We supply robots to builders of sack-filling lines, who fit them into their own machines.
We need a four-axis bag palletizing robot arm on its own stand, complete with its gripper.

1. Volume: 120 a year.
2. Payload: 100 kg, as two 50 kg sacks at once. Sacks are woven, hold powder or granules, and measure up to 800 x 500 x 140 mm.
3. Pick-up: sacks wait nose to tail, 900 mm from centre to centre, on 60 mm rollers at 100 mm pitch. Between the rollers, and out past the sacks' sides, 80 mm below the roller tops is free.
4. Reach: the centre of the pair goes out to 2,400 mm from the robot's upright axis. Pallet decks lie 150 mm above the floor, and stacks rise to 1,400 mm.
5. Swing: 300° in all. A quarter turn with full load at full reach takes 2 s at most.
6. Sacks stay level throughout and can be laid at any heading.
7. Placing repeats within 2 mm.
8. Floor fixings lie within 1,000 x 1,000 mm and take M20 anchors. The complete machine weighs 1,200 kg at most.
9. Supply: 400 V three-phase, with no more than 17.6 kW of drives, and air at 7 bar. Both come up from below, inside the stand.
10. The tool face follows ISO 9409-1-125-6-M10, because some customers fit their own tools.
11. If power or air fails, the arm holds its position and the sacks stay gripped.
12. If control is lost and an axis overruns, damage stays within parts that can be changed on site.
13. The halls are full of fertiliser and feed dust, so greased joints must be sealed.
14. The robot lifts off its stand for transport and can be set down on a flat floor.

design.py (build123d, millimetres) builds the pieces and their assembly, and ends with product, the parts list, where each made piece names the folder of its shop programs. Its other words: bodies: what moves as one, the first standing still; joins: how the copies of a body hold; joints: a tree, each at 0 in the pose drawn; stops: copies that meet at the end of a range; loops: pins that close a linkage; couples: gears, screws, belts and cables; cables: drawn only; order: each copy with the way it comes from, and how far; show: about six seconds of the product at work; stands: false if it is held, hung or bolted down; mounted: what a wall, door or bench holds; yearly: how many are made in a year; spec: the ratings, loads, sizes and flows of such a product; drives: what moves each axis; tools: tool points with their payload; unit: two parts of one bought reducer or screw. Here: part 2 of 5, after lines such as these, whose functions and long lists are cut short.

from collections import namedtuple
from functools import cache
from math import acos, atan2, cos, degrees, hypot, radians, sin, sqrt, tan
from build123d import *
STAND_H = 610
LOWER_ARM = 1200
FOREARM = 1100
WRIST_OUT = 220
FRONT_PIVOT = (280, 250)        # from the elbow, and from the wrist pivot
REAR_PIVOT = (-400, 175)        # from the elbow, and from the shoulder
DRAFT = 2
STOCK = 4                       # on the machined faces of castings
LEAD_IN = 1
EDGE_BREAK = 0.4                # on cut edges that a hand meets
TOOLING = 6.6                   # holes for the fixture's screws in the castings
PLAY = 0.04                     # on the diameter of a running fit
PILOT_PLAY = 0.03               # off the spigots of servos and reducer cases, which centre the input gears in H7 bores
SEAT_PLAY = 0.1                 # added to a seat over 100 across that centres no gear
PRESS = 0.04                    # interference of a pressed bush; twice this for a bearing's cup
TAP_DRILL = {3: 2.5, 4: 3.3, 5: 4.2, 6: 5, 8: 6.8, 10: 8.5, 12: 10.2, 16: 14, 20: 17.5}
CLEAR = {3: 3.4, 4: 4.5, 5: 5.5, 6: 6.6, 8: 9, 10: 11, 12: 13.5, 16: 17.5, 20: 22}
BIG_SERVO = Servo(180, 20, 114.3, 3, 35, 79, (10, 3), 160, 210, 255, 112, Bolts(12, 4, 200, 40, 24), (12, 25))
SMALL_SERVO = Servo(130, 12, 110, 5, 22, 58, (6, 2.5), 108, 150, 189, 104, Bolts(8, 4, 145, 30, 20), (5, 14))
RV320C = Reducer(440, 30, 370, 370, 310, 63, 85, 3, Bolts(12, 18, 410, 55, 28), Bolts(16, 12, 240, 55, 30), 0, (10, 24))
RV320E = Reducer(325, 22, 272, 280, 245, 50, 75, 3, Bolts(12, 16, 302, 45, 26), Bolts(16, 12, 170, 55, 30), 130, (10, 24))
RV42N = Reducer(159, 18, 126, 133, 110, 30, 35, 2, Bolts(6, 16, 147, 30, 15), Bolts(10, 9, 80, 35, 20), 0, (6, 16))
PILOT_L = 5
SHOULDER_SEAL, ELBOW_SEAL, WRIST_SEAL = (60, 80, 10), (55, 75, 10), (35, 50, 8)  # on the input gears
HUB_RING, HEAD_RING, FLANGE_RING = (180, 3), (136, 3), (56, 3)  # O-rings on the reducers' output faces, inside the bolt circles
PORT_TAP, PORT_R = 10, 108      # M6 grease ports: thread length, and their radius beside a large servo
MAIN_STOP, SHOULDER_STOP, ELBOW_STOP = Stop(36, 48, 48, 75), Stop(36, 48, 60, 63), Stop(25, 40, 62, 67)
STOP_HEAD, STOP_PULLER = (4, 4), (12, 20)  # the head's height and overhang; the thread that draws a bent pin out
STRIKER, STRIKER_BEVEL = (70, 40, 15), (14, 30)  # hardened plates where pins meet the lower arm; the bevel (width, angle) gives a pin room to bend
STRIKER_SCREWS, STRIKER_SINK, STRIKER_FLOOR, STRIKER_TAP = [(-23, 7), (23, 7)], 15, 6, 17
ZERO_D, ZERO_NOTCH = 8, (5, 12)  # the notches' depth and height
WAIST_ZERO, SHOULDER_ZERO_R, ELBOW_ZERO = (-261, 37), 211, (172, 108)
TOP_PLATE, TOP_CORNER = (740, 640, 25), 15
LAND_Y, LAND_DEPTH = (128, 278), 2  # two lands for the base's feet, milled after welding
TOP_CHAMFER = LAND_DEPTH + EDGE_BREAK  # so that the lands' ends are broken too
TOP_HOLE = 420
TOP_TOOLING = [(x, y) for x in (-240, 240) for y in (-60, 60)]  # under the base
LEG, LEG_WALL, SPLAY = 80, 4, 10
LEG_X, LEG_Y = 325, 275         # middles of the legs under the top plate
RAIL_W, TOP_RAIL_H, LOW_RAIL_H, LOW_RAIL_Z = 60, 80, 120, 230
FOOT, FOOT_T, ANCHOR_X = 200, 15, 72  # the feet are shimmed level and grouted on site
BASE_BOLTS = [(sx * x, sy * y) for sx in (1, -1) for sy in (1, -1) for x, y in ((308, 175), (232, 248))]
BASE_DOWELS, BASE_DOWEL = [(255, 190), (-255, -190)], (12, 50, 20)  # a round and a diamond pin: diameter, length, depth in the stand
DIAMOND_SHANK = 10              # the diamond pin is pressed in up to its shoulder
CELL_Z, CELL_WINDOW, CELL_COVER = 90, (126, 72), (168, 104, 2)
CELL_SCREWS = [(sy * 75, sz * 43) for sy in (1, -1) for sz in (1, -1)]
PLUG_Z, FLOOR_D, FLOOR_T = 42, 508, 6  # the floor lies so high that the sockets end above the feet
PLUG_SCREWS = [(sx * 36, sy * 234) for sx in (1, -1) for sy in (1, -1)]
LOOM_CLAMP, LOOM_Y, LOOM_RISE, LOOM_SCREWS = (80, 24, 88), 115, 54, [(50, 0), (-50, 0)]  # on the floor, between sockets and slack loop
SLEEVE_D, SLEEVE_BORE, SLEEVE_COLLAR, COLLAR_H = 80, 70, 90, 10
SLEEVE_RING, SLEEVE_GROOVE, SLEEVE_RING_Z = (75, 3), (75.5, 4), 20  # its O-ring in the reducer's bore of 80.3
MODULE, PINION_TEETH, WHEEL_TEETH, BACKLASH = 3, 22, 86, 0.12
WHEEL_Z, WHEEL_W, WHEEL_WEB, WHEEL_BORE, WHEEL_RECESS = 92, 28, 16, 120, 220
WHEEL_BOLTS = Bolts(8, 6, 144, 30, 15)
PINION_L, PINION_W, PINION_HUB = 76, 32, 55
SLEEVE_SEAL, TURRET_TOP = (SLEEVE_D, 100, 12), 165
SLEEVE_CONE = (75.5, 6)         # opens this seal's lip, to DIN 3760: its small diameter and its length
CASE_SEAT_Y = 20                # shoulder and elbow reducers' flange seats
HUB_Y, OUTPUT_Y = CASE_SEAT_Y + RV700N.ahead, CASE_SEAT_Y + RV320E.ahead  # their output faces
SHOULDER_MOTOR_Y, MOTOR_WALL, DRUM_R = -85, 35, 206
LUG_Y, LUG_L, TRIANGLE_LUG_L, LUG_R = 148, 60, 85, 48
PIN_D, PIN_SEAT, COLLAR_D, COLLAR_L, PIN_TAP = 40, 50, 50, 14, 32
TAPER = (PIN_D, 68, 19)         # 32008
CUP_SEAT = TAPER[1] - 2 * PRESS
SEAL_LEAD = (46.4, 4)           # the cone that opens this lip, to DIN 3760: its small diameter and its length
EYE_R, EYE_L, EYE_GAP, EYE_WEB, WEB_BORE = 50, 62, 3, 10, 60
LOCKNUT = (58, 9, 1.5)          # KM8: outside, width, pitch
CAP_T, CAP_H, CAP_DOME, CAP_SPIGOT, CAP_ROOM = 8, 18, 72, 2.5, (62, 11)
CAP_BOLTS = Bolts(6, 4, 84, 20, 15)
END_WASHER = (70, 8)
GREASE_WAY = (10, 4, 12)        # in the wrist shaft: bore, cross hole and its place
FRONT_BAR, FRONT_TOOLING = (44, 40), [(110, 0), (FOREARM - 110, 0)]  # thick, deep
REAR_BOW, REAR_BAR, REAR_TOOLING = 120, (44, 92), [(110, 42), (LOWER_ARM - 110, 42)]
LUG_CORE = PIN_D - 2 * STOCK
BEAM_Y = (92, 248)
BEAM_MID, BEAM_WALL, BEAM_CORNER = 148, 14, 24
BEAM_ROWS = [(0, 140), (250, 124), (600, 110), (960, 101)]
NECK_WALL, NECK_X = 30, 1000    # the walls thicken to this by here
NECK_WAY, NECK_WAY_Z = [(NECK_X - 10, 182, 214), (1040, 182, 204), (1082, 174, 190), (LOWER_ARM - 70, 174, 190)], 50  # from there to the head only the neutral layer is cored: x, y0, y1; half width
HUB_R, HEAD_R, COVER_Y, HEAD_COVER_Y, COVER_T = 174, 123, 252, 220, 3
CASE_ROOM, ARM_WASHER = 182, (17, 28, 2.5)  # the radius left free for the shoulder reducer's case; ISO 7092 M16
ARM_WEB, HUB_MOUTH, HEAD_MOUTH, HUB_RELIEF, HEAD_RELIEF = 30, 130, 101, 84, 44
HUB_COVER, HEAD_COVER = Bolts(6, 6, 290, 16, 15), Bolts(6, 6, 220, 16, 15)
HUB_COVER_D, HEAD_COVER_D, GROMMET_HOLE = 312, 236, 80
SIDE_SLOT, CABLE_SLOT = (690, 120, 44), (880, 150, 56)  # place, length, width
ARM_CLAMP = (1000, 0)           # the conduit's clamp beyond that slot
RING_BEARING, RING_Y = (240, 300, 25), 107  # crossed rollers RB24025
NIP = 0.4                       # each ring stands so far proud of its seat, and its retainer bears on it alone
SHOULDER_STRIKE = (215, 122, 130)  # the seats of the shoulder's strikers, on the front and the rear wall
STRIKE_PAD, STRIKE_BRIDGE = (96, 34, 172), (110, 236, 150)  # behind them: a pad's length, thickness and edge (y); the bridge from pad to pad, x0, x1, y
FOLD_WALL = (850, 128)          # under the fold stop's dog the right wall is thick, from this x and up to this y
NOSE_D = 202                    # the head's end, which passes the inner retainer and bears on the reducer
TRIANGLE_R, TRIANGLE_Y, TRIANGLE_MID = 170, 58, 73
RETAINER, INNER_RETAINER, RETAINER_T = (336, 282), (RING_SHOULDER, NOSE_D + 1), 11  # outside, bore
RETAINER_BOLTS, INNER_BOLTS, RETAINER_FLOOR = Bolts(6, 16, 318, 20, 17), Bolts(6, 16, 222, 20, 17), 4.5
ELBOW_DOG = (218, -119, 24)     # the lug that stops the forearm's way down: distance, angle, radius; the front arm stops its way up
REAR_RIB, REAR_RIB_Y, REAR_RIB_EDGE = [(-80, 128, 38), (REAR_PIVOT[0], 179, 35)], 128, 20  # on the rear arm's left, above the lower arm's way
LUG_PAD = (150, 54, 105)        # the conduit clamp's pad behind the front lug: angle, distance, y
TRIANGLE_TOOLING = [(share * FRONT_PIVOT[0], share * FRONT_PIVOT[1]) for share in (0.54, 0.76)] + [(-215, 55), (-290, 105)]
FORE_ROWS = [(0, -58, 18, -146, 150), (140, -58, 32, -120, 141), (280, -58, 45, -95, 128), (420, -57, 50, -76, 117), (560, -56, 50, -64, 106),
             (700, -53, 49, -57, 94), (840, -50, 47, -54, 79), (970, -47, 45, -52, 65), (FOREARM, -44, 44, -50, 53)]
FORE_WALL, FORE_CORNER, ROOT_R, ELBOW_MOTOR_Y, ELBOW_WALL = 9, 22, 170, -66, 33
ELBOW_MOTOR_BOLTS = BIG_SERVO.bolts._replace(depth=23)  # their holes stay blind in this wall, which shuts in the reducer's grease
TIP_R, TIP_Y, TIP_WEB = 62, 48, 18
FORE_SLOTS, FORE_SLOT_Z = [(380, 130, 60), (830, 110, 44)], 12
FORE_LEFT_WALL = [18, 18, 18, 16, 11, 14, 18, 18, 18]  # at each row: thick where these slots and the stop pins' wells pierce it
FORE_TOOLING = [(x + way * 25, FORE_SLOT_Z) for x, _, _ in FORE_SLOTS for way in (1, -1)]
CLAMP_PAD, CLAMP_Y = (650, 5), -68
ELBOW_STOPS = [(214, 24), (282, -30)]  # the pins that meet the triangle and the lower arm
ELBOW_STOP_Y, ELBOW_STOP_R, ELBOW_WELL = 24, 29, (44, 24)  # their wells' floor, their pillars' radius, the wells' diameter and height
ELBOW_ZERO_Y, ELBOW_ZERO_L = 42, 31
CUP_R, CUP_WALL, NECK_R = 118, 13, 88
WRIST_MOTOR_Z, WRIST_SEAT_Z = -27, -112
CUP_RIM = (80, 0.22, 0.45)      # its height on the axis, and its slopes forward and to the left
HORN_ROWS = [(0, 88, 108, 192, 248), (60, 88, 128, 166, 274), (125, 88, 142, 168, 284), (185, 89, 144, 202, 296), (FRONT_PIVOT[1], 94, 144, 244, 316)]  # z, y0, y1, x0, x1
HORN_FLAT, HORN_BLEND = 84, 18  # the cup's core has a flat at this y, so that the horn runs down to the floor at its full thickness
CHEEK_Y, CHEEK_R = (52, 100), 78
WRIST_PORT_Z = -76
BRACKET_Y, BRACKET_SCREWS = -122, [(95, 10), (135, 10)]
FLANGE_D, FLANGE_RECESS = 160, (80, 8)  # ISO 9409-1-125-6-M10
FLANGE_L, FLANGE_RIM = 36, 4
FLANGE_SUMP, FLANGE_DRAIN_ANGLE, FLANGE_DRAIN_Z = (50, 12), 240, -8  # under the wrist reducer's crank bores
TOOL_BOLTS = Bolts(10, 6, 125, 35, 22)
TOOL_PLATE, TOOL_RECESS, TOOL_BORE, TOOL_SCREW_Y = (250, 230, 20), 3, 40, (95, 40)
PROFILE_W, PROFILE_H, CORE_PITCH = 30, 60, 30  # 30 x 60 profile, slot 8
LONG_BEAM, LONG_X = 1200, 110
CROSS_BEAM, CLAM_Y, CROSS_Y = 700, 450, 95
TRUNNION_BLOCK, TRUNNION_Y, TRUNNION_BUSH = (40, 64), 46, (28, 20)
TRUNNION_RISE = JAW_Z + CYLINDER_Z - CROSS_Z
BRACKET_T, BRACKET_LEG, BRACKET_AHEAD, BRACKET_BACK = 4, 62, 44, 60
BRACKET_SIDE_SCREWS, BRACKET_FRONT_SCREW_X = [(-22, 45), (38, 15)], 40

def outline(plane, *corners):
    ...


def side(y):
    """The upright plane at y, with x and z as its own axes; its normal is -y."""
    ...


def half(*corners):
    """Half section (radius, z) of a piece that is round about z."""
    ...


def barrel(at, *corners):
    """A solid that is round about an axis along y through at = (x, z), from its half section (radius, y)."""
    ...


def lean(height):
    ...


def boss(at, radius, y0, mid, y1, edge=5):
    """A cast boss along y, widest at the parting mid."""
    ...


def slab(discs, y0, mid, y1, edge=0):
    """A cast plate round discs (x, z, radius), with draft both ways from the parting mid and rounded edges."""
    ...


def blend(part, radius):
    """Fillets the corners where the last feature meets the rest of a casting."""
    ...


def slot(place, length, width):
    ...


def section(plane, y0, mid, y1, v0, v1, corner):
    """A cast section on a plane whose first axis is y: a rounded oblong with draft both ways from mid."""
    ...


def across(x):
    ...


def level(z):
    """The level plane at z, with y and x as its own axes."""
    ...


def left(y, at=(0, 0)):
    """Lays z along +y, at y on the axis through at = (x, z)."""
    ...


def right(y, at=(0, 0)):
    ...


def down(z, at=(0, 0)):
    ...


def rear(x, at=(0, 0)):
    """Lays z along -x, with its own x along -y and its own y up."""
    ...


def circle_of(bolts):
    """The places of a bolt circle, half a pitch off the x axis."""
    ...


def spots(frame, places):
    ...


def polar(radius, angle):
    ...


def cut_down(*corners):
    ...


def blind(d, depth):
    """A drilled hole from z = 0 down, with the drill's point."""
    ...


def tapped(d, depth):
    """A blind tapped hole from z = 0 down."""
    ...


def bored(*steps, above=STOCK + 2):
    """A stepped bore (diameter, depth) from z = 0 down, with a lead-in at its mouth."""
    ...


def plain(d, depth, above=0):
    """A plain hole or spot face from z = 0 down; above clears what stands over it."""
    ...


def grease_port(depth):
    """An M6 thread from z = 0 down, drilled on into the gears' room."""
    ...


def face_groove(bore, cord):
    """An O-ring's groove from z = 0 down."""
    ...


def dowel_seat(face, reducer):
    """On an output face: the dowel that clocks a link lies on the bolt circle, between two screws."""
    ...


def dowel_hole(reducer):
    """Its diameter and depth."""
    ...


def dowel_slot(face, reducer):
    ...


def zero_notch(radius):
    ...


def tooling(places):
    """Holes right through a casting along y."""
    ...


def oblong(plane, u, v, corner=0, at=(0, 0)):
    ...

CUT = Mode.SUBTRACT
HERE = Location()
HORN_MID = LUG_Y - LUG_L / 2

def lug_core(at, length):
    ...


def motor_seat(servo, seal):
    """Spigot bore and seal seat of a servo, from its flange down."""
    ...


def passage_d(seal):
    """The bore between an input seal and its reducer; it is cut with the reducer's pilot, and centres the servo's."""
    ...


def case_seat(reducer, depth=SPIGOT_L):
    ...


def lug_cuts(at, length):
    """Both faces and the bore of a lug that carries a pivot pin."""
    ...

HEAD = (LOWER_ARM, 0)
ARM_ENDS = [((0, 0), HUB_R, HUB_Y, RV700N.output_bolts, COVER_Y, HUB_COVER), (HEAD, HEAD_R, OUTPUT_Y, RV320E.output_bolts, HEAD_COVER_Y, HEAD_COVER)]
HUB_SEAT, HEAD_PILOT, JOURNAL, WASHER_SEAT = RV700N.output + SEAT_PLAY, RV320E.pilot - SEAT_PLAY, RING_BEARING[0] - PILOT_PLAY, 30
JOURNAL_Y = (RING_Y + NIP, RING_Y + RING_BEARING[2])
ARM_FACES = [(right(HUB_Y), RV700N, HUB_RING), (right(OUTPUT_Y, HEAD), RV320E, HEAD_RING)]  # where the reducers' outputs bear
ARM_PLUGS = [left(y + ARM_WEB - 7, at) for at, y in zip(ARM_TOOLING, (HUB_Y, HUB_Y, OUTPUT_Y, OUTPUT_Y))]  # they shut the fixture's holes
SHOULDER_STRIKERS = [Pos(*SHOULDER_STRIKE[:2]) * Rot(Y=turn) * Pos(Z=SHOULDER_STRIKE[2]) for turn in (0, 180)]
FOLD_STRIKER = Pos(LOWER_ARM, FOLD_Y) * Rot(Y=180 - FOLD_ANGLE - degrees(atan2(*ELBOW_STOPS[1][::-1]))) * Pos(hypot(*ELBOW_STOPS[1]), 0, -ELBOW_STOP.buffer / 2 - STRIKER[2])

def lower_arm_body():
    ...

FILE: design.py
@cache
def lower_arm_room():
    """One core from hub to head, with prints at both and at the slots."""
    hollow = lambda x, deep, wall: section(across(x), BEAM_Y[0] + wall, BEAM_MID + 10, BEAM_Y[1] - wall, wall - deep, deep - wall, BEAM_CORNER - BEAM_WALL)
    hub, head = HUB_Y + ARM_WEB + 3, OUTPUT_Y + ARM_WEB + 3
    cup = lambda at, web, face, mouth, *wall: barrel(at, (0, web - 10), (mouth - 48, web - 10, 6), (mouth - 42, web, 4), *wall, (mouth, face + STOCK), (mouth - 2, face + 50), (0, face + 50))
    with BuildPart() as room:
        loft([hollow(x, deep, BEAM_WALL) for x, deep in BEAM_ROWS])
        loft([hollow(*BEAM_ROWS[-1], BEAM_WALL), hollow(NECK_X, BEAM_ROWS[-1][1], NECK_WALL)], ruled=True)
        loft([section(across(x), y0, (y0 + y1) / 2, y1, -NECK_WAY_Z, NECK_WAY_Z, 7) for x, y0, y1 in NECK_WAY], ruled=True)
        add(cup(HEAD, head, HEAD_COVER_Y, HEAD_MOUTH, (HEAD_MOUTH, head, 1)))
        add(barrel((0, 0), (0, 60), (CASE_ROOM + 28, 60), (CASE_ROOM + 12, HUB_Y + 5, 10), (HUB_R - 16, HUB_Y + ARM_WEB + 8, 6), (0, HUB_Y + ARM_WEB + 8)), mode=CUT)
        y = SHOULDER_STRIKE[1]
        for seat in SHOULDER_STRIKERS:
            half_length, thick = STRIKE_PAD[0] / 2, STRIKE_PAD[1]
            add(seat * slab([(12 - half_length, 12 - thick, 12), (half_length - 12, 12 - thick, 12), (half_length + 40, 8, 12), (-half_length - 40, 8, 12)], -40, -40, STRIKE_PAD[2] - y, 8), mode=CUT)
        x0, x1, y = STRIKE_BRIDGE
        extrude(outline(Plane.XY, (x0, BEAM_Y[0]), (x1 + 60, BEAM_Y[0]), (x1, y, 20), (x0, y)), HUB_R, both=True, mode=CUT)
        x, y = FOLD_WALL
        extrude(outline(Plane.XY, (x - 110, BEAM_Y[0]), (LOWER_ARM - HEAD_R, BEAM_Y[0]), (LOWER_ARM - HEAD_R, y), (x, y, 40)), HUB_R, both=True, mode=CUT)
        add(cup((0, 0), hub, COVER_Y, HUB_MOUTH, (HUB_R - 18, hub, 10), (HUB_R - 18, COVER_Y - 26, 8), (HUB_MOUTH, COVER_Y - 24)))
        add(slab(slot(*SIDE_SLOT), BEAM_Y[0] - 30, BEAM_Y[0] + 24, BEAM_Y[0] + 30))
        add(slab(slot(*CABLE_SLOT), BEAM_Y[1] - 30, BEAM_Y[1] - 24, BEAM_Y[1] + 30))
    return room.part


STRIKER_SEATS = [*((seat, STRIKER[1]) for seat in SHOULDER_STRIKERS), (FOLD_STRIKER, STRIKER[1] / 2 + 0.5)]  # each with the y to which it is milled


def striker_room(y):
    """The cutter's room in front of a striker's seat."""
    return oblong(side(y), STRIKER[0] + 38, 24, 11, (0, 12))


def make_lower_arm():
    with BuildPart() as arm:
        add(lower_arm_body())
        add(lower_arm_room(), mode=CUT)
        with Locations(right(HUB_Y - PILOT_L)):
            add([plain(2 * HUB_R + 6, 0, above=8), bored((HUB_SEAT, PILOT_L))], mode=CUT)
        pilot, nose, journal, (step, shoulder) = HEAD_PILOT / 2, NOSE_D / 2, JOURNAL / 2, JOURNAL_Y
        add(barrel(HEAD, (0, 70), (0, OUTPUT_Y - PILOT_L), (pilot - LEAD_IN, OUTPUT_Y - PILOT_L), (pilot, OUTPUT_Y - PILOT_L + LEAD_IN), (pilot, OUTPUT_Y), (nose - LEAD_IN, OUTPUT_Y), (nose, OUTPUT_Y + LEAD_IN),
                   (nose, step), (journal - LEAD_IN, step), (journal, step + LEAD_IN), (journal, shoulder), (140, shoulder), (140, 70)), mode=CUT)
        with Locations(spots(right(step, HEAD), INNER_BOLTS)):
            add(tapped(6, INNER_BOLTS.depth), mode=CUT)
        for face, reducer, seal in ARM_FACES:
            add([face * face_groove(*seal), dowel_slot(face, reducer)], mode=CUT)
        with Locations(ARM_PLUGS):
            add(plain(8, ARM_WEB), mode=CUT)  # M8
        add([left(BEAM_Y[1], ARM_CLAMP) * tapped(8, 16), right(BEAM_Y[0], (SHOULDER_ZERO_R, 0)) * plain(ZERO_D, BEAM_WALL + 4, above=1)], mode=CUT)
        for seat, reach in STRIKER_SEATS:
            add(seat * Solid.extrude(striker_room(-STRIKER[1]), (0, STRIKER[1] + reach, 0)), mode=CUT)
            with Locations(spots(seat, STRIKER_SCREWS)):
                add(tapped(8, STRIKER_TAP), mode=CUT)
        for at, radius, output, bolts, face, cover in ARM_ENDS:
            with Locations(spots(left(output + ARM_WEB, at), bolts)):
                add([plain(WASHER_SEAT, 0, above=14), plain(CLEAR[16], ARM_WEB)], mode=CUT)
            with Locations(left(face, at)):
                add(plain(2 * radius + 2, 0, above=8), mode=CUT)
            with Locations(spots(left(face, at), cover)):
                add(tapped(6, cover.depth), mode=CUT)
    return arm.part


# Triangle

RING_SEAT = (RING_BEARING[1] + PILOT_PLAY, RING_BEARING[2] - NIP)
RING_FACE = RING_Y + RING_SEAT[1]
PAD_AXES = Pos(FRONT_PIVOT[0], 0, FRONT_PIVOT[1]) * Rot(Y=90 - LUG_PAD[0])  # z points through the clamp's pad
LUG_CLAMP = PAD_AXES * Pos(0, LUG_PAD[2], LUG_PAD[1] - lean(LUG_PAD[2] - TRIANGLE_MID)) * Rot(X=-DRAFT) * Rot(Z=-90)


@cache
def triangle_body():
    face = RING_FACE + STOCK
    with BuildPart() as rib:
        add(left(face + 20) * plain(2 * TRIANGLE_R - 5, face))  # the rib is blended into the ring by itself
        add(slab(REAR_RIB, TRIANGLE_Y - 15, TRIANGLE_MID, REAR_RIB_Y, REAR_RIB_EDGE))
        blend(rib, 12)
        add(left(face - 1) * plain(1000, face - TRIANGLE_Y - 3), mode=Mode.INTERSECT)
    with BuildPart() as body:
        add(boss((0, 0), TRIANGLE_R, TRIANGLE_Y, TRIANGLE_MID, face, 4))
        add(slab([(0, 0, 128), (*REAR_PIVOT, 30)], TRIANGLE_Y + 1, TRIANGLE_MID, TRIANGLE_Y + 30, 7))
        blend(body, 5)
        add(slab([(*polar(110, ELBOW_DOG[1]), 55), (*polar(*ELBOW_DOG[:2]), ELBOW_DOG[2])], TRIANGLE_Y + 1, TRIANGLE_MID, TRIANGLE_Y + 30, 5))
        blend(body, 5)
        turn = Rot(Y=-degrees(atan2(*FRONT_PIVOT[::-1])))
        rows = ((135, 60, 124, 78), (200, 62, 128, 52), (280, 64, 134, 37), (hypot(*FRONT_PIVOT), 64, 140, 30))
        loft([turn * section(across(x), y0, TRIANGLE_MID, y1, -deep, deep, 7) for x, y0, y1, deep in rows])
        blend(body, 6)
        add(rib.part)
        add([boss(pivot, LUG_R, LUG_Y - TRIANGLE_LUG_L - STOCK - 1, TRIANGLE_MID, LUG_Y + STOCK) for pivot in (FRONT_PIVOT, REAR_PIVOT)])
        add(PAD_AXES * slab([(x, z, 5) for x, z in ((-25, 20), (25, 20), (25, LUG_PAD[1] - 5), (-25, LUG_PAD[1] - 5))], TRIANGLE_MID - 8, TRIANGLE_MID, LUG_PAD[2] + 20, 3))
    return body.part


@cache
def triangle_rooms():
    """The cores of the ring and of both lugs, with their prints."""
    case, web = RV320E.body / 2 + 6, RETAINER[1] / 2
    middle = barrel((0, 0), (0, 20), (case, 20), (case + 1.5, TRIANGLE_MID), (case, OUTPUT_Y - 3, 5), (web, OUTPUT_Y - 2), (web, RING_Y + 2), (web + 4, RING_Y + 4), (web + 4, 140), (web + 2, 180), (0, 180))
    return [middle] + [boss(at, LUG_CORE / 2 + 1, 25, TRIANGLE_MID, LUG_Y + 35, 2) for at in (FRONT_PIVOT, REAR_PIVOT)]


def make_triangle():
    with BuildPart() as triangle:
        add(triangle_body())
        add(triangle_rooms() + tooling(TRIANGLE_TOOLING), mode=CUT)
        face = left(RING_FACE)
        with Locations(face):
            add([plain(2 * TRIANGLE_R + 2, 0, above=8), bored(RING_SEAT)], mode=CUT)
        with Locations(spots(face, RETAINER_BOLTS)):
            add(tapped(6, RETAINER_BOLTS.depth), mode=CUT)
        add([LUG_CLAMP * tapped(8, 16), left(135, ELBOW_ZERO) * plain(ZERO_D, 76)], mode=CUT)
        for pivot in (FRONT_PIVOT, REAR_PIVOT):
            add(lug_cuts(pivot, TRIANGLE_LUG_L), mode=CUT)
    return triangle.part


# Forearm

TIP = (FOREARM, 0)
ELBOW_PORTS = [right(ELBOW_MOTOR_Y, (0, way * PORT_R)) for way in (-1, 1)]  # inlet, outlet


@cache
def forearm_body():
    face, seat = ELBOW_MOTOR_Y - STOCK, CASE_SEAT_Y + STOCK
    with BuildPart() as body:
        loft([section(across(x), y0, 0, y1, z0, z1, min(FORE_CORNER, y1 - 2)) for x, y0, y1, z0, z1 in FORE_ROWS])
        add(boss(TIP, TIP_R, -TIP_Y - STOCK, 0, TIP_Y + STOCK))
        add(barrel((0, 0), (0, face), (128, face, 4), (132, face + 7, 4), (ROOT_R - 2, face + 8, 16), (ROOT_R, 0), (ROOT_R - 2, 60), (0, 60)))
        blend(body, 12)
        add(barrel((0, 0), (0, seat), (ROOT_R + 2, seat), (ROOT_R + 42, seat + 40), (0, seat + 40)), mode=CUT)
        add(boss(CLAMP_PAD, 26, CLAMP_Y - STOCK, -50, -48, 1))
        blend(body, 5)
    return body.part


@cache
def forearm_rooms():
    """The cores of the beam, the root and the tip, with their prints."""
    w, seat = FORE_WALL, RV320E.spigot / 2 - STOCK
    with BuildPart() as beam:
        loft([section(across(x), y0 + w, -10, y1 - thick, z0 + w, z1 - w, min(FORE_CORNER - w, y1 - w)) for (x, y0, y1, z0, z1), thick in zip(FORE_ROWS, FORE_LEFT_WALL)])
        add([boss((0, 0), ROOT_R + 18, -90, 0, 90), boss(TIP, TIP_R + 4, -90, 0, 90)], mode=CUT)
        add([boss(at, ELBOW_STOP_R, -90, 0, 90) for at in ELBOW_STOPS], mode=CUT)  # pillars from wall to wall hold the stop pins
        add(slab([(ROOT_R, ELBOW_STOPS[0][1], 14), (*ELBOW_STOPS[0], 14)], -90, 0, 90), mode=CUT)
        for window in FORE_SLOTS:
            add(Pos(Z=FORE_SLOT_Z) * slab(slot(*window), 20, 25, 85))
    inner, passage = ELBOW_MOTOR_Y + ELBOW_WALL, passage_d(ELBOW_SEAL) / 2 - STOCK
    root = barrel((0, 0), (0, -120), (passage - 2, -120), (passage, inner), (seat - 1, inner, 8), (seat, 0), (seat - 3, 80), (0, 80))
    return beam.part, root, boss(TIP, WEB_BORE / 2 - STOCK, -95, 0, 95, 2)


def make_forearm():
    with BuildPart() as arm:
        add(forearm_body())
        add([*forearm_rooms(), *tooling(FORE_TOOLING)], mode=CUT)
        case, flange = left(CASE_SEAT_Y), right(ELBOW_MOTOR_Y)
        with Locations(case):
            add([plain(2 * ROOT_R + 4, 0, above=50), bored(case_seat(RV320E))], mode=CUT)
        with Locations(spots(case, RV320E.case_bolts)):
            add(tapped(12, RV320E.case_bolts.depth), mode=CUT)
        with Locations(flange):
            add([plain(270, 0, above=8), bored(*motor_seat(BIG_SERVO, ELBOW_SEAL), (passage_d(ELBOW_SEAL), ELBOW_WALL + 2))], mode=CUT)
        with Locations(spots(flange, ELBOW_MOTOR_BOLTS)):
            add(tapped(12, ELBOW_MOTOR_BOLTS.depth), mode=CUT)
        with Locations(ELBOW_PORTS):
            add(grease_port(38), mode=CUT)
        with Locations(left(TIP_Y, TIP), right(-TIP_Y, TIP)):
            add([plain(2 * TIP_R + 4, 0, above=8), bored((CUP_SEAT, TIP_Y - TIP_WEB), (WEB_BORE, TIP_Y + 1))], mode=CUT)
        with Locations(right(CLAMP_Y, CLAMP_PAD)):
            add([plain(60, 0, above=8), plain(8, 26)], mode=CUT)
        with Locations([left(ELBOW_STOP_Y, at) for at in ELBOW_STOPS]):
            add([plain(ELBOW_WELL[0], 0, above=ELBOW_WELL[1]), bored((ELBOW_STOP.d, 2)), blind(ELBOW_STOP.d, ELBOW_STOP.seat)], mode=CUT)
        add(left(ELBOW_ZERO_Y, ELBOW_ZERO) * plain(ZERO_D, ELBOW_ZERO_L), mode=CUT)
    return arm.part


# Wrist

CUP = Pos(X=WRIST_OUT)
MOTOR_PAD = (SMALL_SERVO.square + 2, SMALL_SERVO.square + 2, 12)
WRIST_PORTS = [left(NECK_R + 2, (WRIST_OUT, WRIST_PORT_Z)), right(-NECK_R - 2, (WRIST_OUT, WRIST_PORT_Z))]  # inlet, outlet
CHEEK_FACES = left(CHEEK_Y[1]), right(-CHEEK_Y[1])
CHEEK_BORE, CAP_RECESS = (COLLAR_D, 2 * CHEEK_Y[1]), (CUP_SEAT, CAP_SPIGOT + 1.5)  # right through from the left; on the right
WRIST_NOTCH = CUP * Rot(Z=90) * down(WRIST_SEAT_Z)


@cache
def wrist_body():
    inner, outer = CHEEK_Y[0], CHEEK_Y[1] + STOCK
    with BuildPart() as body:
        with Locations(CUP):
            add(cut_down((CUP_R, 170), (CUP_R, -42, 8), (NECK_R + 2, -64, 8), (NECK_R, WRIST_SEAT_Z - STOCK, 3)))
        split(bisect_by=Plane((WRIST_OUT, 0, CUP_RIM[0]), z_dir=(-CUP_RIM[1], -CUP_RIM[2], 1)), keep=Keep.BOTTOM)
        fillet(body.faces().sort_by(Axis.Z)[-1].edges(), 4)
        loft([oblong(level(z), y1 - y0, x1 - x0, min(14, (y1 - y0) / 2 - 1), ((y0 + y1) / 2, (x0 + x1) / 2)) for z, y0, y1, x0, x1 in HORN_ROWS])
        blend(body, HORN_BLEND)
        for way in (1, -1):
            add(slab([(0, 0, CHEEK_R - 2), (WRIST_OUT - 30, -9, 35)], *sorted((way * inner, way * 66, way * (outer - 8))), 6))
            add(boss((0, 0), 60, *sorted((way * (inner + 6), way * 66, way * outer)), 4))
            blend(body, 3)
        add(boss(FRONT_PIVOT, LUG_R, LUG_Y - LUG_L - STOCK, HORN_MID, LUG_Y + STOCK))
        add(slab([(*BRACKET_SCREWS[0], 15), (*BRACKET_SCREWS[1], 15)], BRACKET_Y - STOCK, -80, -70))
        blend(body, 4)
    return body.part


@cache
def wrist_rooms():
    """The cores of the cup and its neck, of the cheeks' bores and of the lug, with their prints."""
    inner, spigot, passage = CUP_R - CUP_WALL, RV42N.spigot / 2 - STOCK, passage_d(WRIST_SEAL) / 2 - STOCK
    with BuildPart() as cup:
        add(CUP * cut_down((inner - 22, 200), (inner - 22, 170), (inner, 150), (inner, WRIST_MOTOR_Z + STOCK, 2), (passage, WRIST_MOTOR_Z + STOCK), (passage, WRIST_MOTOR_Z - MOTOR_WALL), (spigot, -66, 5), (spigot, -130)))
        split(bisect_by=side(HORN_FLAT))
    return [cup.part, boss((0, 0), COLLAR_D / 2 - 1, -135, 0, 135, 2), lug_core(FRONT_PIVOT, LUG_L)]


def make_wrist():
    with BuildPart() as wrist:
        add(wrist_body())
        add(wrist_rooms(), mode=CUT)
        flange, case = CUP * Pos(Z=WRIST_MOTOR_Z), CUP * down(WRIST_SEAT_Z)
        with Locations(flange):
            add(bored(*motor_seat(SMALL_SERVO, WRIST_SEAL), (passage_d(WRIST_SEAL), MOTOR_WALL + 2)), mode=CUT)
        extrude(oblong(Plane(flange), *MOTOR_PAD), STOCK + 1, mode=CUT)
        with Locations(spots(flange, SMALL_SERVO.bolts)):
            add(tapped(8, SMALL_SERVO.bolts.depth), mode=CUT)
        with Locations(case):
            add([plain(2 * NECK_R + 10, 0, above=8), bored(case_seat(RV42N, RV42N.behind))], mode=CUT)
        with Locations(spots(case, RV42N.case_bolts)):
            add(tapped(6, RV42N.case_bolts.depth), mode=CUT)
        with Locations(WRIST_PORTS):
            add(grease_port(38), mode=CUT)
        add(WRIST_NOTCH * zero_notch(NECK_R), mode=CUT)
        for face, step in zip(CHEEK_FACES, (CHEEK_BORE, CAP_RECESS)):
            with Locations(face):
                add([plain(130, 0, above=8), bored(step)], mode=CUT)
            with Locations(spots(face, CAP_BOLTS)):
                add(tapped(6, CAP_BOLTS.depth), mode=CUT)
        add(lug_cuts(FRONT_PIVOT, LUG_L), mode=CUT)
        with Locations([right(BRACKET_Y, at) for at in BRACKET_SCREWS]):
            add([plain(50, 0, above=8), tapped(8, 16)], mode=CUT)
    return wrist.part


# Rods

@cache
def rear_rod_body():
    """Bowed backward, to pass the lower arm's hub and head; it parts at y = 0."""
    thick, deep = REAR_BAR
    radius = (LOWER_ARM ** 2 / 4 + REAR_BOW ** 2) / (2 * REAR_BOW)
    sweep_angle = atan2(LOWER_ARM / 2, radius - REAR_BOW)
    with BuildPart() as body:
        cuts = []
        for share, size in ((-1, 0.85), (-0.6, 0.93), (-0.2, 1), (0.2, 1), (0.6, 0.93), (1, 0.85)):
            a = share * sweep_angle
            plane = Plane((LOWER_ARM / 2 + radius * sin(a), 0, REAR_BOW - radius * (1 - cos(a))), (0, 1, 0), (cos(a), 0, -sin(a)))
            cuts.append(section(plane, -thick / 2, 0, thick / 2, -size * deep / 2, size * deep / 2, 9))
        loft(cuts)
        add(rod_eyes(LOWER_ARM))
        blend(body, 10)
    return body.part


@cache
def front_rod_body():
    thick, deep = FRONT_BAR
    with BuildPart() as body:
        extrude(section(across(0), -thick / 2, 0, thick / 2, -deep / 2, deep / 2, 5), FOREARM, dir=(1, 0, 0))
        add(rod_eyes(FOREARM))
        blend(body, 6)
    return body.part


def rod_eyes(length):
    return [boss((x, 0), EYE_R + 2, -EYE_L / 2 - STOCK, 0, EYE_L / 2 + STOCK, 4) for x in (0, length)]


def rod_rooms(length):
    return [boss((x, 0), WEB_BORE / 2 - STOCK, -70, 0, 70, 2) for x in (0, length)]


EYE_OUTER, EYE_INNER = [(CUP_SEAT, 22), (WEB_BORE, 24 + EYE_WEB)], [(CUP_SEAT, EYE_L - EYE_WEB - 22)]


def machined_rod(body, length, holes):
    """Each eye is faced, bored for two bearings and tapped for its cap."""
    with BuildPart() as rod:
        add(body)
        add(rod_rooms(length) + tooling(holes), mode=CUT)
        for x in (0, length):
            outer, inner = left(EYE_L / 2, (x, 0)), right(-EYE_L / 2, (x, 0))
            for face, steps in ((outer, EYE_OUTER), (inner, EYE_INNER)):
                with Locations(face):
                    add([plain(2 * EYE_R + 10, 0, above=8), bored(*steps)], mode=CUT)
            with Locations(spots(outer, CAP_BOLTS)):
                add(tapped(6, CAP_BOLTS.depth), mode=CUT)
    return rod.part


def make_rear_rod():
    return machined_rod(rear_rod_body(), LOWER_ARM, REAR_TOOLING)


def make_front_rod():
    return machined_rod(front_rod_body(), FOREARM, FRONT_TOOLING)


# Stop pins; z = 0 is the casting's face

def stop_profile(stop):
    """From the pressed end to the head."""
    r, head, under = (stop.d + PRESS) / 2, stop.d / 2 + STOP_HEAD[1], stop.out - STOP_HEAD[0]
    return [(r - LEAD_IN, -stop.seat), (r, LEAD_IN - stop.seat), (r, under), (head, under), (head, stop.out - 1), (head - 1, stop.out)]


def stop_pin(stop):
    with BuildPart() as pin:
        revolve(half((0, -stop.seat), *stop_profile(stop), (0, stop.out)), Axis.Z)
        add(Pos(Z=stop.out) * tapped(*STOP_PULLER), mode=CUT)
    return pin.part


def make_stop_pin():
    return stop_pin(MAIN_STOP)


def make_elbow_stop_pin():
    return stop_pin(ELBOW_STOP)


STRIKER_SLOPE = Pos(0, STRIKER_BEVEL[0] - STRIKER[1] / 2, STRIKER[2]) * Rot(X=STRIKER_BEVEL[1])

def make_striker():
    with BuildPart() as striker:
        extrude(oblong(Plane.XY, *STRIKER[:2]), STRIKER[2])
        split(bisect_by=Plane(STRIKER_SLOPE), keep=Keep.BOTTOM)
        with Locations(spots(Pos(Z=STRIKER[2]), STRIKER_SCREWS)):
            CounterBoreHole(CLEAR[8] / 2, STRIKER_SINK / 2, STRIKER[2] - STRIKER_FLOOR)
    return striker.part


# Pivot sets; z = 0 is the lug's face

CONE_Z = (COLLAR_L, COLLAR_L + TAPER[2] + EYE_WEB)
NUT_Z = CONE_Z[1] + TAPER[2]


def threaded_end(start, end):
    """Half section of an M40 x 1.5 end for a KM8 locknut, from its relief at start."""
    r = PIN_D / 2
    return [(r, start - 3), (r - 1.2, start - 3), (r - 1.2, start), (r, start), (r, end - 1.2), (r - 1.2, end)]


PIN_PROFILE = [(PIN_D / 2 - LEAD_IN, -PIN_SEAT), (PIN_D / 2 - PLAY / 2, LEAD_IN - PIN_SEAT), (PIN_D / 2 - PLAY / 2, 0), (COLLAR_D / 2, 0), (COLLAR_D / 2, COLLAR_L - SEAL_LEAD[1]),
               (SEAL_LEAD[0] / 2, COLLAR_L), (PIN_D / 2, COLLAR_L), *threaded_end(NUT_Z, NUT_Z + LOCKNUT[1] + 2)]


def make_pivot_pin():
    with BuildPart() as pin:
        revolve(half((0, -PIN_SEAT), *PIN_PROFILE, (0, PIN_PROFILE[-1][1])), Axis.Z)
        with Locations(down(-PIN_SEAT)):
            add(tapped(16, PIN_TAP), mode=CUT)
    return pin.part


def make_pivot_cap():
    with BuildPart() as cap:
        spigot, room, height = (CUP_SEAT - 2 * PLAY) / 2, CAP_ROOM[0] / 2, CAP_ROOM[1]
        revolve(half((0, height), (room, height), (room, -CAP_SPIGOT), (spigot - 0.5, -CAP_SPIGOT), (spigot, 0.5 - CAP_SPIGOT), (spigot, 0), (EYE_R, 0), (EYE_R, CAP_T - 1), (EYE_R - 1, CAP_T),
                     (CAP_DOME / 2, CAP_T), (CAP_DOME / 2, CAP_H - 2), (CAP_DOME / 2 - 2, CAP_H), (0, CAP_H)), Axis.Z)
        with Locations(spots(Pos(Z=CAP_T), CAP_BOLTS)):
            add(plain(CLEAR[6], CAP_T), mode=CUT)
        add(Pos(Z=CAP_H) * plain(6, CAP_H), mode=CUT)  # M6 for the grease nipple
    return cap.part


def turned_washer(outside, bore, thick):
    with BuildPart() as washer:
        revolve(half((bore / 2, 0), (outside / 2, 0), (outside / 2, thick - 1), (outside / 2 - 1, thick), (bore / 2, thick)), Axis.Z)
    return washer.part


def make_pin_washer():
    return turned_washer(END_WASHER[0], CLEAR[16], END_WASHER[1])


PINION_WASHER = (48, CLEAR[12], 5)


def make_pinion_washer():
    return turned_washer(*PINION_WASHER)


WRIST_CONE = TIP_WEB + TAPER[2]   # the cones' outer faces, either side of the arm's plane
WRIST_NUT = CHEEK_Y[1] - 1     # the nut stands proud of the cheek, for its spanner
WRIST_SHAFT_PROFILE = [(EYE_R - 1, -CHEEK_Y[1] - CAP_T), (EYE_R, 1 - CHEEK_Y[1] - CAP_T), (EYE_R, -CHEEK_Y[1]), ((COLLAR_D - PLAY) / 2, -CHEEK_Y[1]), ((COLLAR_D - PLAY) / 2, -WRIST_CONE - SEAL_LEAD[1]),
                       (SEAL_LEAD[0] / 2, -WRIST_CONE), (PIN_D / 2, -WRIST_CONE), *threaded_end(WRIST_NUT, WRIST_NUT + LOCKNUT[1] + 2)]


def make_wrist_shaft():
    with BuildPart() as shaft:
        revolve(half((0, WRIST_SHAFT_PROFILE[0][1]), *WRIST_SHAFT_PROFILE, (0, WRIST_SHAFT_PROFILE[-1][1])), Axis.Z)
        with Locations(spots(Pos(Z=-CHEEK_Y[1]), CAP_BOLTS)):
            add(plain(CLEAR[6], CAP_T), mode=CUT)
        # Grease passes from the cap down the shaft, and out between the bearings.
        end, (bore, cross, z) = WRIST_SHAFT_PROFILE[-1][1], GREASE_WAY
        add([Pos(Z=end) * blind(bore, end - z + cross), rear(-PIN_D / 2, (0, z)) * plain(cross, PIN_D / 2, above=1)], mode=CUT)
    return shaft.part


def tube_piece(bore, outside, length, edge=0.5):
    with BuildPart() as ring:
        r0, r1 = bore / 2, outside / 2
        revolve(half((r0, edge), (r0 + edge, 0), (r1 - edge, 0), (r1, edge), (r1, length - edge), (r1 - edge, length), (r0 + edge, length), (r0, length - edge)), Axis.Z)
    return ring.part


WRIST_SLEEVE = (PIN_D + PLAY, COLLAR_D - PLAY, WRIST_NUT - WRIST_CONE)
SLEEVE_LEAD = [(SEAL_LEAD[0] / 2, 0), (WRIST_SLEEVE[1] / 2, SEAL_LEAD[1])]


def make_wrist_sleeve():
    """z = 0 bears on the bearing's cone."""
    with BuildPart() as sleeve:
        add(tube_piece(*WRIST_SLEEVE))
        revolve(half(*SLEEVE_LEAD, (COLLAR_D, 0)), Axis.Z, mode=CUT)
    return sleeve.part


def holed_disc(outside, bore, thick, bolts):
    with BuildPart() as disc:
        with BuildSketch():
            Circle(outside / 2)
            if bore:
                Circle(bore / 2, mode=CUT)
            with Locations(circle_of(bolts)):
                Circle(CLEAR[bolts.d] / 2, mode=CUT)
        extrude(amount=thick)
    return disc.part


def retainer(size, bolts):
    """A presser ring; z = 0 is the turned face that bears on the bearing."""
    with BuildPart() as presser:
        add(holed_disc(*size, RETAINER_T, bolts))
        with Locations(spots(Pos(Z=RETAINER_T), bolts)):
            add(plain(11, RETAINER_T - RETAINER_FLOOR), mode=CUT)
    return presser.part


def make_retainer():
    return retainer(RETAINER, RETAINER_BOLTS)


def make_inner_retainer():
    return retainer(INNER_RETAINER, INNER_BOLTS)


def make_hub_cover():
    return holed_disc(HUB_COVER_D, GROMMET_HOLE, COVER_T, HUB_COVER)


def make_head_cover():
    return holed_disc(HEAD_COVER_D, 0, COVER_T, HEAD_COVER)


# Waist gears and sleeve

def gear_face(teeth):
    """Involute teeth of 20 degrees, one of them on the x axis."""
    pitch = MODULE * teeth / 2
    base, root, tip = pitch * cos(radians(20)), pitch - 1.25 * MODULE, pitch + MODULE
    involute = lambda r: tan(acos(base / r)) - acos(base / r)
    flank = lambda r: radians(90 / teeth) - BACKLASH / (2 * pitch) + involute(pitch) - involute(max(r, base))
    low = max(root, base)
    radii = (low, (low + tip) / 2, tip)
    edges = []
    for k in range(teeth):
        a, step = radians(360 * k / teeth), radians(360 / teeth)
        at = lambda r, angle: Vector(r * cos(a + angle), r * sin(a + angle))
        for way in (-1, 1):
            edges.append(Edge.make_spline([at(r, way * flank(r)) for r in (radii[0], (3 * low + tip) / 4, radii[1], (low + 3 * tip) / 4, tip)]))
            if low > root:
                edges.append(Edge.make_line(at(root, way * flank(low)), at(low, way * flank(low))))
        edges.append(Edge.make_three_point_arc(at(tip, -flank(tip)), at(tip, 0), at(tip, flank(tip))))
        edges.append(Edge.make_three_point_arc(at(root, flank(low)), at(root, step / 2), at(root, step - flank(low))))
    return Face(Wire(edges))


def make_centre_gear():
    with BuildPart() as gear:
        extrude(gear_face(WHEEL_TEETH), WHEEL_W, dir=(0, 0, 1))
        with Locations((0, 0, WHEEL_W)):
            add(plain(WHEEL_RECESS, WHEEL_W - WHEEL_WEB), mode=CUT)
        add(down(0) * bored((WHEEL_BORE, WHEEL_W)), mode=CUT)
        with Locations(spots(Pos(Z=WHEEL_WEB), WHEEL_BOLTS)):
            add(plain(CLEAR[8], WHEEL_WEB), mode=CUT)
    return gear.part


def keyway(shaft, key, length):
    """The room for a key of (width, height above the shaft) in a hub, on the +x side, from z = 0 up."""
    return Solid.make_box(shaft / 2 + key[1] + 0.3, key[0], length, Plane((0, -key[0] / 2, 0)))


def make_pinion():
    with BuildPart() as pinion:
        extrude(gear_face(PINION_TEETH), PINION_W, dir=(0, 0, 1))
        revolve(half((0, PINION_W), (PINION_HUB / 2, PINION_W), (PINION_HUB / 2, PINION_L - 1), (PINION_HUB / 2 - 1, PINION_L), (0, PINION_L)), Axis.Z)
        add([Pos(Z=PINION_L) * bored((BIG_SERVO.shaft, PINION_L)), keyway(BIG_SERVO.shaft, BIG_SERVO.key, PINION_L)], mode=CUT)
    return pinion.part


SLEEVE_L = COLLAR_H + RV320C.ahead + TURRET_TOP + 5


def make_cable_sleeve():
    with BuildPart() as sleeve:
        inner, outer, top = SLEEVE_BORE / 2, SLEEVE_D / 2, SLEEVE_L - COLLAR_H
        revolve(half((inner, 1 - COLLAR_H), (inner + 1, -COLLAR_H), (SLEEVE_COLLAR / 2, -COLLAR_H), (SLEEVE_COLLAR / 2, 0), (outer, 0),
                     (outer, top - SLEEVE_CONE[1]), (SLEEVE_CONE[0] / 2, top), (inner + 1, top), (inner, top - 1)), Axis.Z)
        revolve(oblong(Plane.XZ, 10, SLEEVE_GROOVE[1], at=(SLEEVE_GROOVE[0] / 2 + 5, SLEEVE_RING_Z)), Axis.Z, mode=CUT)
    return sleeve.part


# Stand

LEG_H = STAND_H + LAND_DEPTH - TOP_PLATE[2] - FOOT_T
LEG_HALF = LEG / 2 / cos(radians(SPLAY))
TOP_RAIL_Z = FOOT_T + LEG_H - TOP_RAIL_H / 2


def leg_y(z):
    """The middle of a leg at the height z."""
    return LEG_Y + (FOOT_T + LEG_H - z) * tan(radians(SPLAY))


def flat_plate(size, corner, holes):
    """A plate on z = 0 with holes (diameter, places)."""
    with BuildPart() as plate:
        with BuildSketch():
            RectangleRounded(size[0], size[1], corner)
            for d, places in holes:
                with Locations(places):
                    Circle(d / 2, mode=CUT)
        extrude(amount=size[2])
    return plate.part


def make_stand_top():
    with BuildPart() as top:
        add(flat_plate(TOP_PLATE, TOP_CORNER, [(TOP_HOLE, [(0, 0)]), (20, BASE_BOLTS), (BASE_DOWEL[0], BASE_DOWELS[:1]), (DIAMOND_SHANK, BASE_DOWELS[1:]), (TOOLING, TOP_TOOLING)]))
        chamfer(top.faces().sort_by(Axis.Z)[-1].outer_wire().edges(), TOP_CHAMFER)
        chamfer(top.faces().sort_by(Axis.Z)[0].outer_wire().edges(), EDGE_BREAK)
        chamfer(top.edges().filter_by(GeomType.CIRCLE).group_by(SortBy.RADIUS)[-1], EDGE_BREAK)
        with BuildSketch(Plane.XY.offset(TOP_PLATE[2])):
            with GridLocations(0, sum(LAND_Y), 1, 2):
                Rectangle(TOP_PLATE[0], LAND_Y[1] - LAND_Y[0])
        extrude(amount=-LAND_DEPTH, mode=CUT)
    return top.part


def make_stand_foot():
    return flat_plate((FOOT, 130, FOOT_T), 12, [(CLEAR[20], [(ANCHOR_X, 0), (-ANCHOR_X, 0)])])


def box_tube(plane, u, v, wall):
    return Face(oblong(plane, u, v, 2 * wall).outer_wire(), [oblong(plane, u - 2 * wall, v - 2 * wall, wall).outer_wire()])


def mitred_tube(length, wide, high, start, end):
    """Box tube along x about its middle; each end leans by its mitre, in the x-y plane."""
    with BuildPart() as tube:
        extrude(box_tube(across(0), wide, high, LEG_WALL), length, both=True)
        for x, mitre, keep in ((-length / 2, start, Keep.TOP), (length / 2, end, Keep.BOTTOM)):
            split(bisect_by=Plane((x, 0, 0), z_dir=(1, -tan(radians(mitre)), 0)), keep=keep)
    return tube.part


STAND_TUBES = {
    "leg": (LEG_H / cos(radians(SPLAY)), LEG, LEG, SPLAY, SPLAY),
    "top_cross_rail": (2 * LEG_X - LEG, TOP_RAIL_H, RAIL_W, 0, 0),
    "low_cross_rail": (2 * LEG_X - LEG, LOW_RAIL_H, RAIL_W, 0, 0),
    "top_side_rail": (2 * (leg_y(TOP_RAIL_Z) - LEG_HALF), TOP_RAIL_H, RAIL_W, SPLAY, -SPLAY),
    "low_side_rail": (2 * (leg_y(LOW_RAIL_Z) - LEG_HALF), LOW_RAIL_H, RAIL_W, SPLAY, -SPLAY),
}


def make_leg():
    return mitred_tube(*STAND_TUBES["leg"])


def make_top_cross_rail():
    return mitred_tube(*STAND_TUBES["top_cross_rail"])


def make_low_cross_rail():
    return mitred_tube(*STAND_TUBES["low_cross_rail"])


def make_top_side_rail():
    return mitred_tube(*STAND_TUBES["top_side_rail"])


def make_low_side_rail():
    return mitred_tube(*STAND_TUBES["low_side_rail"])


# The base's plates and board

PANEL, PANEL_WINDOW = (260, 190, 4), (220, 150)  # the panel comes off through the stand's top
PANEL_SCREWS = [(x, y) for x in (-120, 0, 120) for y in (-85, 85)]
SOCKETS, SOCKET_HOLE, SOCKET_SCREWS = [(-30, 0), (30, 0)], (35, 108), [(sx * 16, sy * 65) for sx in (1, -1) for sy in (1, -1)]  # Han 24B bulkhead housings
AIR_INLET = (-85, 0)
FLOOR_TAPS = PANEL_SCREWS + [(x, -LOOM_Y) for x, _ in LOOM_SCREWS]
SOCKET_IN, PLUG_OUT = 14, 115   # from the panel's outer face to the insert's back, and to the end of the plug's gland
CELL_PLUG_XS, CELL_PLUG_Y = (-28, -10, 8, 26), 21
BOARD, BOARD_SCREWS, STANDOFF_H = (104, 58, 1.6), [(sx * 47, sy * 24) for sx in (1, -1) for sy in (1, -1)], 8
CELL_HOLDERS, HOLDER_PEGS = [(-24, 17), (-24, -1)], [(2.75, 6), (49.2, -6)]


def make_base_floor():
    with BuildPart() as floor:
        with BuildSketch():
            Circle(FLOOR_D / 2)
            RectangleRounded(*PANEL_WINDOW, 15, mode=CUT)
            with Locations(PLUG_SCREWS):
                Circle(CLEAR[6] / 2, mode=CUT)
            with Locations(FLOOR_TAPS):
                Circle(3, mode=CUT)  # M6
        extrude(amount=FLOOR_T)
    return floor.part


def make_connector_plate():
    with BuildPart() as plate:
        with BuildSketch():
            RectangleRounded(*PANEL[:2], 8)
            with Locations(SOCKETS):
                RectangleRounded(*SOCKET_HOLE, 3, mode=CUT)
                with Locations(SOCKET_SCREWS):
                    Circle(2, mode=CUT)  # M4
            with Locations(PANEL_SCREWS):
                Circle(CLEAR[6] / 2, mode=CUT)
            with Locations(AIR_INLET):
                Circle(10, mode=CUT)  # M20 x 1
        extrude(amount=PANEL[2])
    return plate.part


def make_battery_cover():
    return flat_plate(CELL_COVER, 6, [(CLEAR[6], CELL_SCREWS), (4.2, BOARD_SCREWS)])


def make_battery_board():
    return flat_plate(BOARD, 2, [(3.2, BOARD_SCREWS), (2.6, [(x + u, y + v) for x, y in CELL_HOLDERS for u, v in HOLDER_PEGS])])


# Wrist bracket, of bent sheet; z = 0 lies on the wrist's pad, y is up

SHELF_T, SHELF_X, SHELF_LOW, SHELF_Y, SHELF_OUT = 4, (30, 260), -22, 62, 56
REGULATOR_AT, JUNCTION_AT, JUNCTION_BOX = (160, 32), (230, 5), (46, 84, 62)
REGULATOR_SCREWS, JUNCTION_SCREWS, JUNCTION_FLOOR = [(-22, 0), (22, 0)], [(0, -18), (0, 36)], 21


def bent_angle(plane, thick, inner, first, second):
    """Section of a right-angled bend: the outer corner is the origin, the legs run along +u and +v."""
    return outline(plane, (0, 0, inner + thick), (first, 0), (first, thick), (thick, thick, inner), (thick, second), (0, second))


def make_wrist_bracket():
    with BuildPart() as bracket:
        extrude(bent_angle(Plane((SHELF_X[0], SHELF_Y, 0), (0, -1, 0), (-1, 0, 0)), SHELF_T, SHELF_T, SHELF_Y - SHELF_LOW, SHELF_OUT), SHELF_X[1] - SHELF_X[0], dir=(1, 0, 0))
        for d, places in ((CLEAR[8], BRACKET_SCREWS), (4, [(JUNCTION_AT[0] + x, JUNCTION_AT[1] + y) for x, y in JUNCTION_SCREWS])):
            with Locations(spots(Pos(Z=SHELF_T), places)):
                add(plain(d, SHELF_T), mode=CUT)
        with Locations(spots(left(SHELF_Y, REGULATOR_AT), REGULATOR_SCREWS)):
            add(plain(CLEAR[5], SHELF_T), mode=CUT)
    return bracket.part


# Gripper

TOOL_DOWEL = (TOOL_BOLTS.pcd / 2, 0)
TOOL_SCREWS = [(sx * LONG_X, sy * y) for sx in (1, -1) for sy in (1, -1) for y in TOOL_SCREW_Y]
FLANGE_GRIP, FLANGE_PILOT, FLANGE_NECK = 17, 16, 158
FLANGE_NOTCH = Pos(Z=FLANGE_RIM) * Rot(Z=-90)
FLANGE_DRAIN = Rot(Z=FLANGE_DRAIN_ANGLE) * Pos(FLANGE_NECK / 2, 0, FLANGE_DRAIN_Z) * Rot(Y=90)  # in the rim, so that it opens with the gripper fitted
FLANGE_DRAIN_L, FLANGE_DRAIN_TAP = (FLANGE_NECK - FLANGE_SUMP[0]) / 2 + 3, 14


def make_tool_flange():
    """z = 0 lies on the reducer's output, whose grease it shuts in; the tool face has the pilot, recess, screws and dowel of ISO 9409-1-125-6-M10."""
    with BuildPart() as flange:
        r, neck, step = (FLANGE_D - PLAY) / 2, FLANGE_NECK / 2, FLANGE_PILOT - FLANGE_L
        revolve(half((0, -FLANGE_L), (r - 1, -FLANGE_L), (r, 1 - FLANGE_L), (r, step), (neck, step + 1), (neck, FLANGE_RIM - 1), (neck - 1, FLANGE_RIM), (0, FLANGE_RIM)), Axis.Z)
        add([Pos(Z=FLANGE_RIM) * bored((RV42N.output, FLANGE_RIM)), down(-FLANGE_L) * bored(FLANGE_RECESS)], mode=CUT)
        add([plain(*FLANGE_SUMP), FLANGE_DRAIN * plain(8, FLANGE_DRAIN_TAP), FLANGE_DRAIN * plain(TAP_DRILL[8], FLANGE_DRAIN_L)], mode=CUT)
        add([face_groove(*FLANGE_RING), dowel_seat(HERE, RV42N) * blind(*dowel_hole(RV42N)), FLANGE_NOTCH * zero_notch(neck)], mode=CUT)
        with Locations(spots(down(-FLANGE_GRIP), RV42N.output_bolts)):
            add([plain(18, 0, above=FLANGE_L), plain(CLEAR[10], FLANGE_L)], mode=CUT)
        with Locations(spots(down(-FLANGE_L), TOOL_BOLTS)):
            add(tapped(10, TOOL_BOLTS.depth), mode=CUT)
        add(down(-FLANGE_L, TOOL_DOWEL) * blind(10, 14), mode=CUT)
    return flange.part


def make_tool_plate():
    with BuildPart() as plate:
        add(flat_plate(TOOL_PLATE, 12, [(CLEAR[10], circle_of(TOOL_BOLTS)), (10, [TOOL_DOWEL]), (CLEAR[8], TOOL_SCREWS), (TOOL_BORE, [(0, 0)])]))
        with Locations((0, 0, TOOL_PLATE[2])):
            add(bored((FLANGE_D + SEAT_PLAY / 2, TOOL_RECESS)), mode=CUT)
        with Locations(spots(Pos(Z=TOOL_PLATE[2]), TOOL_SCREWS)):
            add(plain(15, 8), mode=CUT)
    return plate.part


SLOT_LIP, SLOT_HALF = 2.2, [(4.1, 0), (4.1, 2.2), (8.25, 2.2), (8.25, 5), (4.25, 9)]  # slot 8: half width, depth


def profile_outline():
    """The 30 x 60 profile's outline (width, height), anticlockwise."""
    w, h, c, points = PROFILE_W / 2, PROFILE_H / 2, CORE_PITCH / 2, []
    for (x, y), (dx, dy), slots, last in (((w, 0), (0, 1), (-c, c), h), ((0, h), (-1, 0), (0,), w), ((-w, 0), (0, -1), (-c, c), h), ((0, -h), (1, 0), (0,), w)):
        run = [(1 - last, 0)]
        for middle in slots:
            run += [(middle - a, deep) for a, deep in SLOT_HALF] + [(middle + a, deep) for a, deep in SLOT_HALF[::-1]]
        points += [(x + dx * a - dy * deep, y + dy * a + dx * deep) for a, deep in run + [(last - 1, 0)]]
    return points


PROFILE_VOID = [(12.8, -4.5), (12.8, 4.5), (8.5, 4.5), (4, 9), (-4, 9), (-8.5, 4.5), (-12.8, 4.5), (-12.8, -4.5), (-8.5, -4.5), (-4, -9), (4, -9), (8.5, -4.5)]
CORES, CORE_TAP = [(0, CORE_PITCH / 2), (0, -CORE_PITCH / 2)], 22


def profile_beam(length, end_taps):
    """Along x about its middle, 30 in y and 60 in z."""
    with BuildPart() as beam:
        with BuildSketch(across(0)):
            Polygon(*profile_outline(), align=None)
            Polygon(*PROFILE_VOID, align=None, mode=CUT)
            with Locations(CORES):
                Circle(TAP_DRILL[8] / 2, mode=CUT)
        extrude(amount=length / 2, both=True)
        if end_taps:
            with Locations([Pos(way * length / 2, *core) * Rot(Y=way * 90) for way in (1, -1) for core in CORES]):
                add(plain(8, CORE_TAP), mode=CUT)
    return beam.part


def make_long_beam():
    return profile_beam(LONG_BEAM, False)


def make_cross_beam():
    return profile_beam(CROSS_BEAM, True)


def make_beam_bracket():
    """x = 0 lies on the long beam's side, y = 0 on the cross beam's front, z = 0 between the two."""
    t, h = BRACKET_T, PROFILE_H
    with BuildPart() as bracket:
        extrude(bent_angle(Plane((-t, 0, -2), (1, 0, 0), (0, 0, -1)), t, t, BRACKET_LEG, BRACKET_AHEAD), h - 2, dir=(0, 0, -1))
        cheek = [(-BRACKET_AHEAD, -2), (-2 * t - 3, -2), (-2 * t - 3, 2), (BRACKET_BACK, 2, 4), (BRACKET_BACK, h, 4), (-BRACKET_AHEAD, h, 4)]
        extrude(outline(across(-t), *cheek), t, dir=(1, 0, 0))
        with Locations([Pos(-t, y, z) * Rot(Y=-90) for y, z in BRACKET_SIDE_SCREWS] + [right(-t, (BRACKET_FRONT_SCREW_X, z - h / 2)) for _, z in CORES]):
            add(plain(CLEAR[8], t), mode=CUT)
    return bracket.part


def make_trunnion_block():
    """y = 0 is its face toward the cylinder, z = 0 the cross beam's middle."""
    wide, long = TRUNNION_BLOCK
    with BuildPart() as block:
        extrude(oblong(Plane.XY, wide, long, at=(0, long / 2)), PROFILE_H / 2, both=True)
        add(right(0, (0, TRUNNION_RISE)) * bored((TRUNNION_BUSH[0], TRUNNION_BUSH[1] + 4)), mode=CUT)
        with Locations([Pos(wide / 2, CROSS_Y - TRUNNION_Y, z) * Rot(Y=90) for _, z in CORES]):
            add(plain(CLEAR[8], wide), mode=CUT)
    return block.part


CRANK_KEY, KEY_DEPTH = (8, 3, 40), 4  # DIN 6885: width, height above the shaft, length
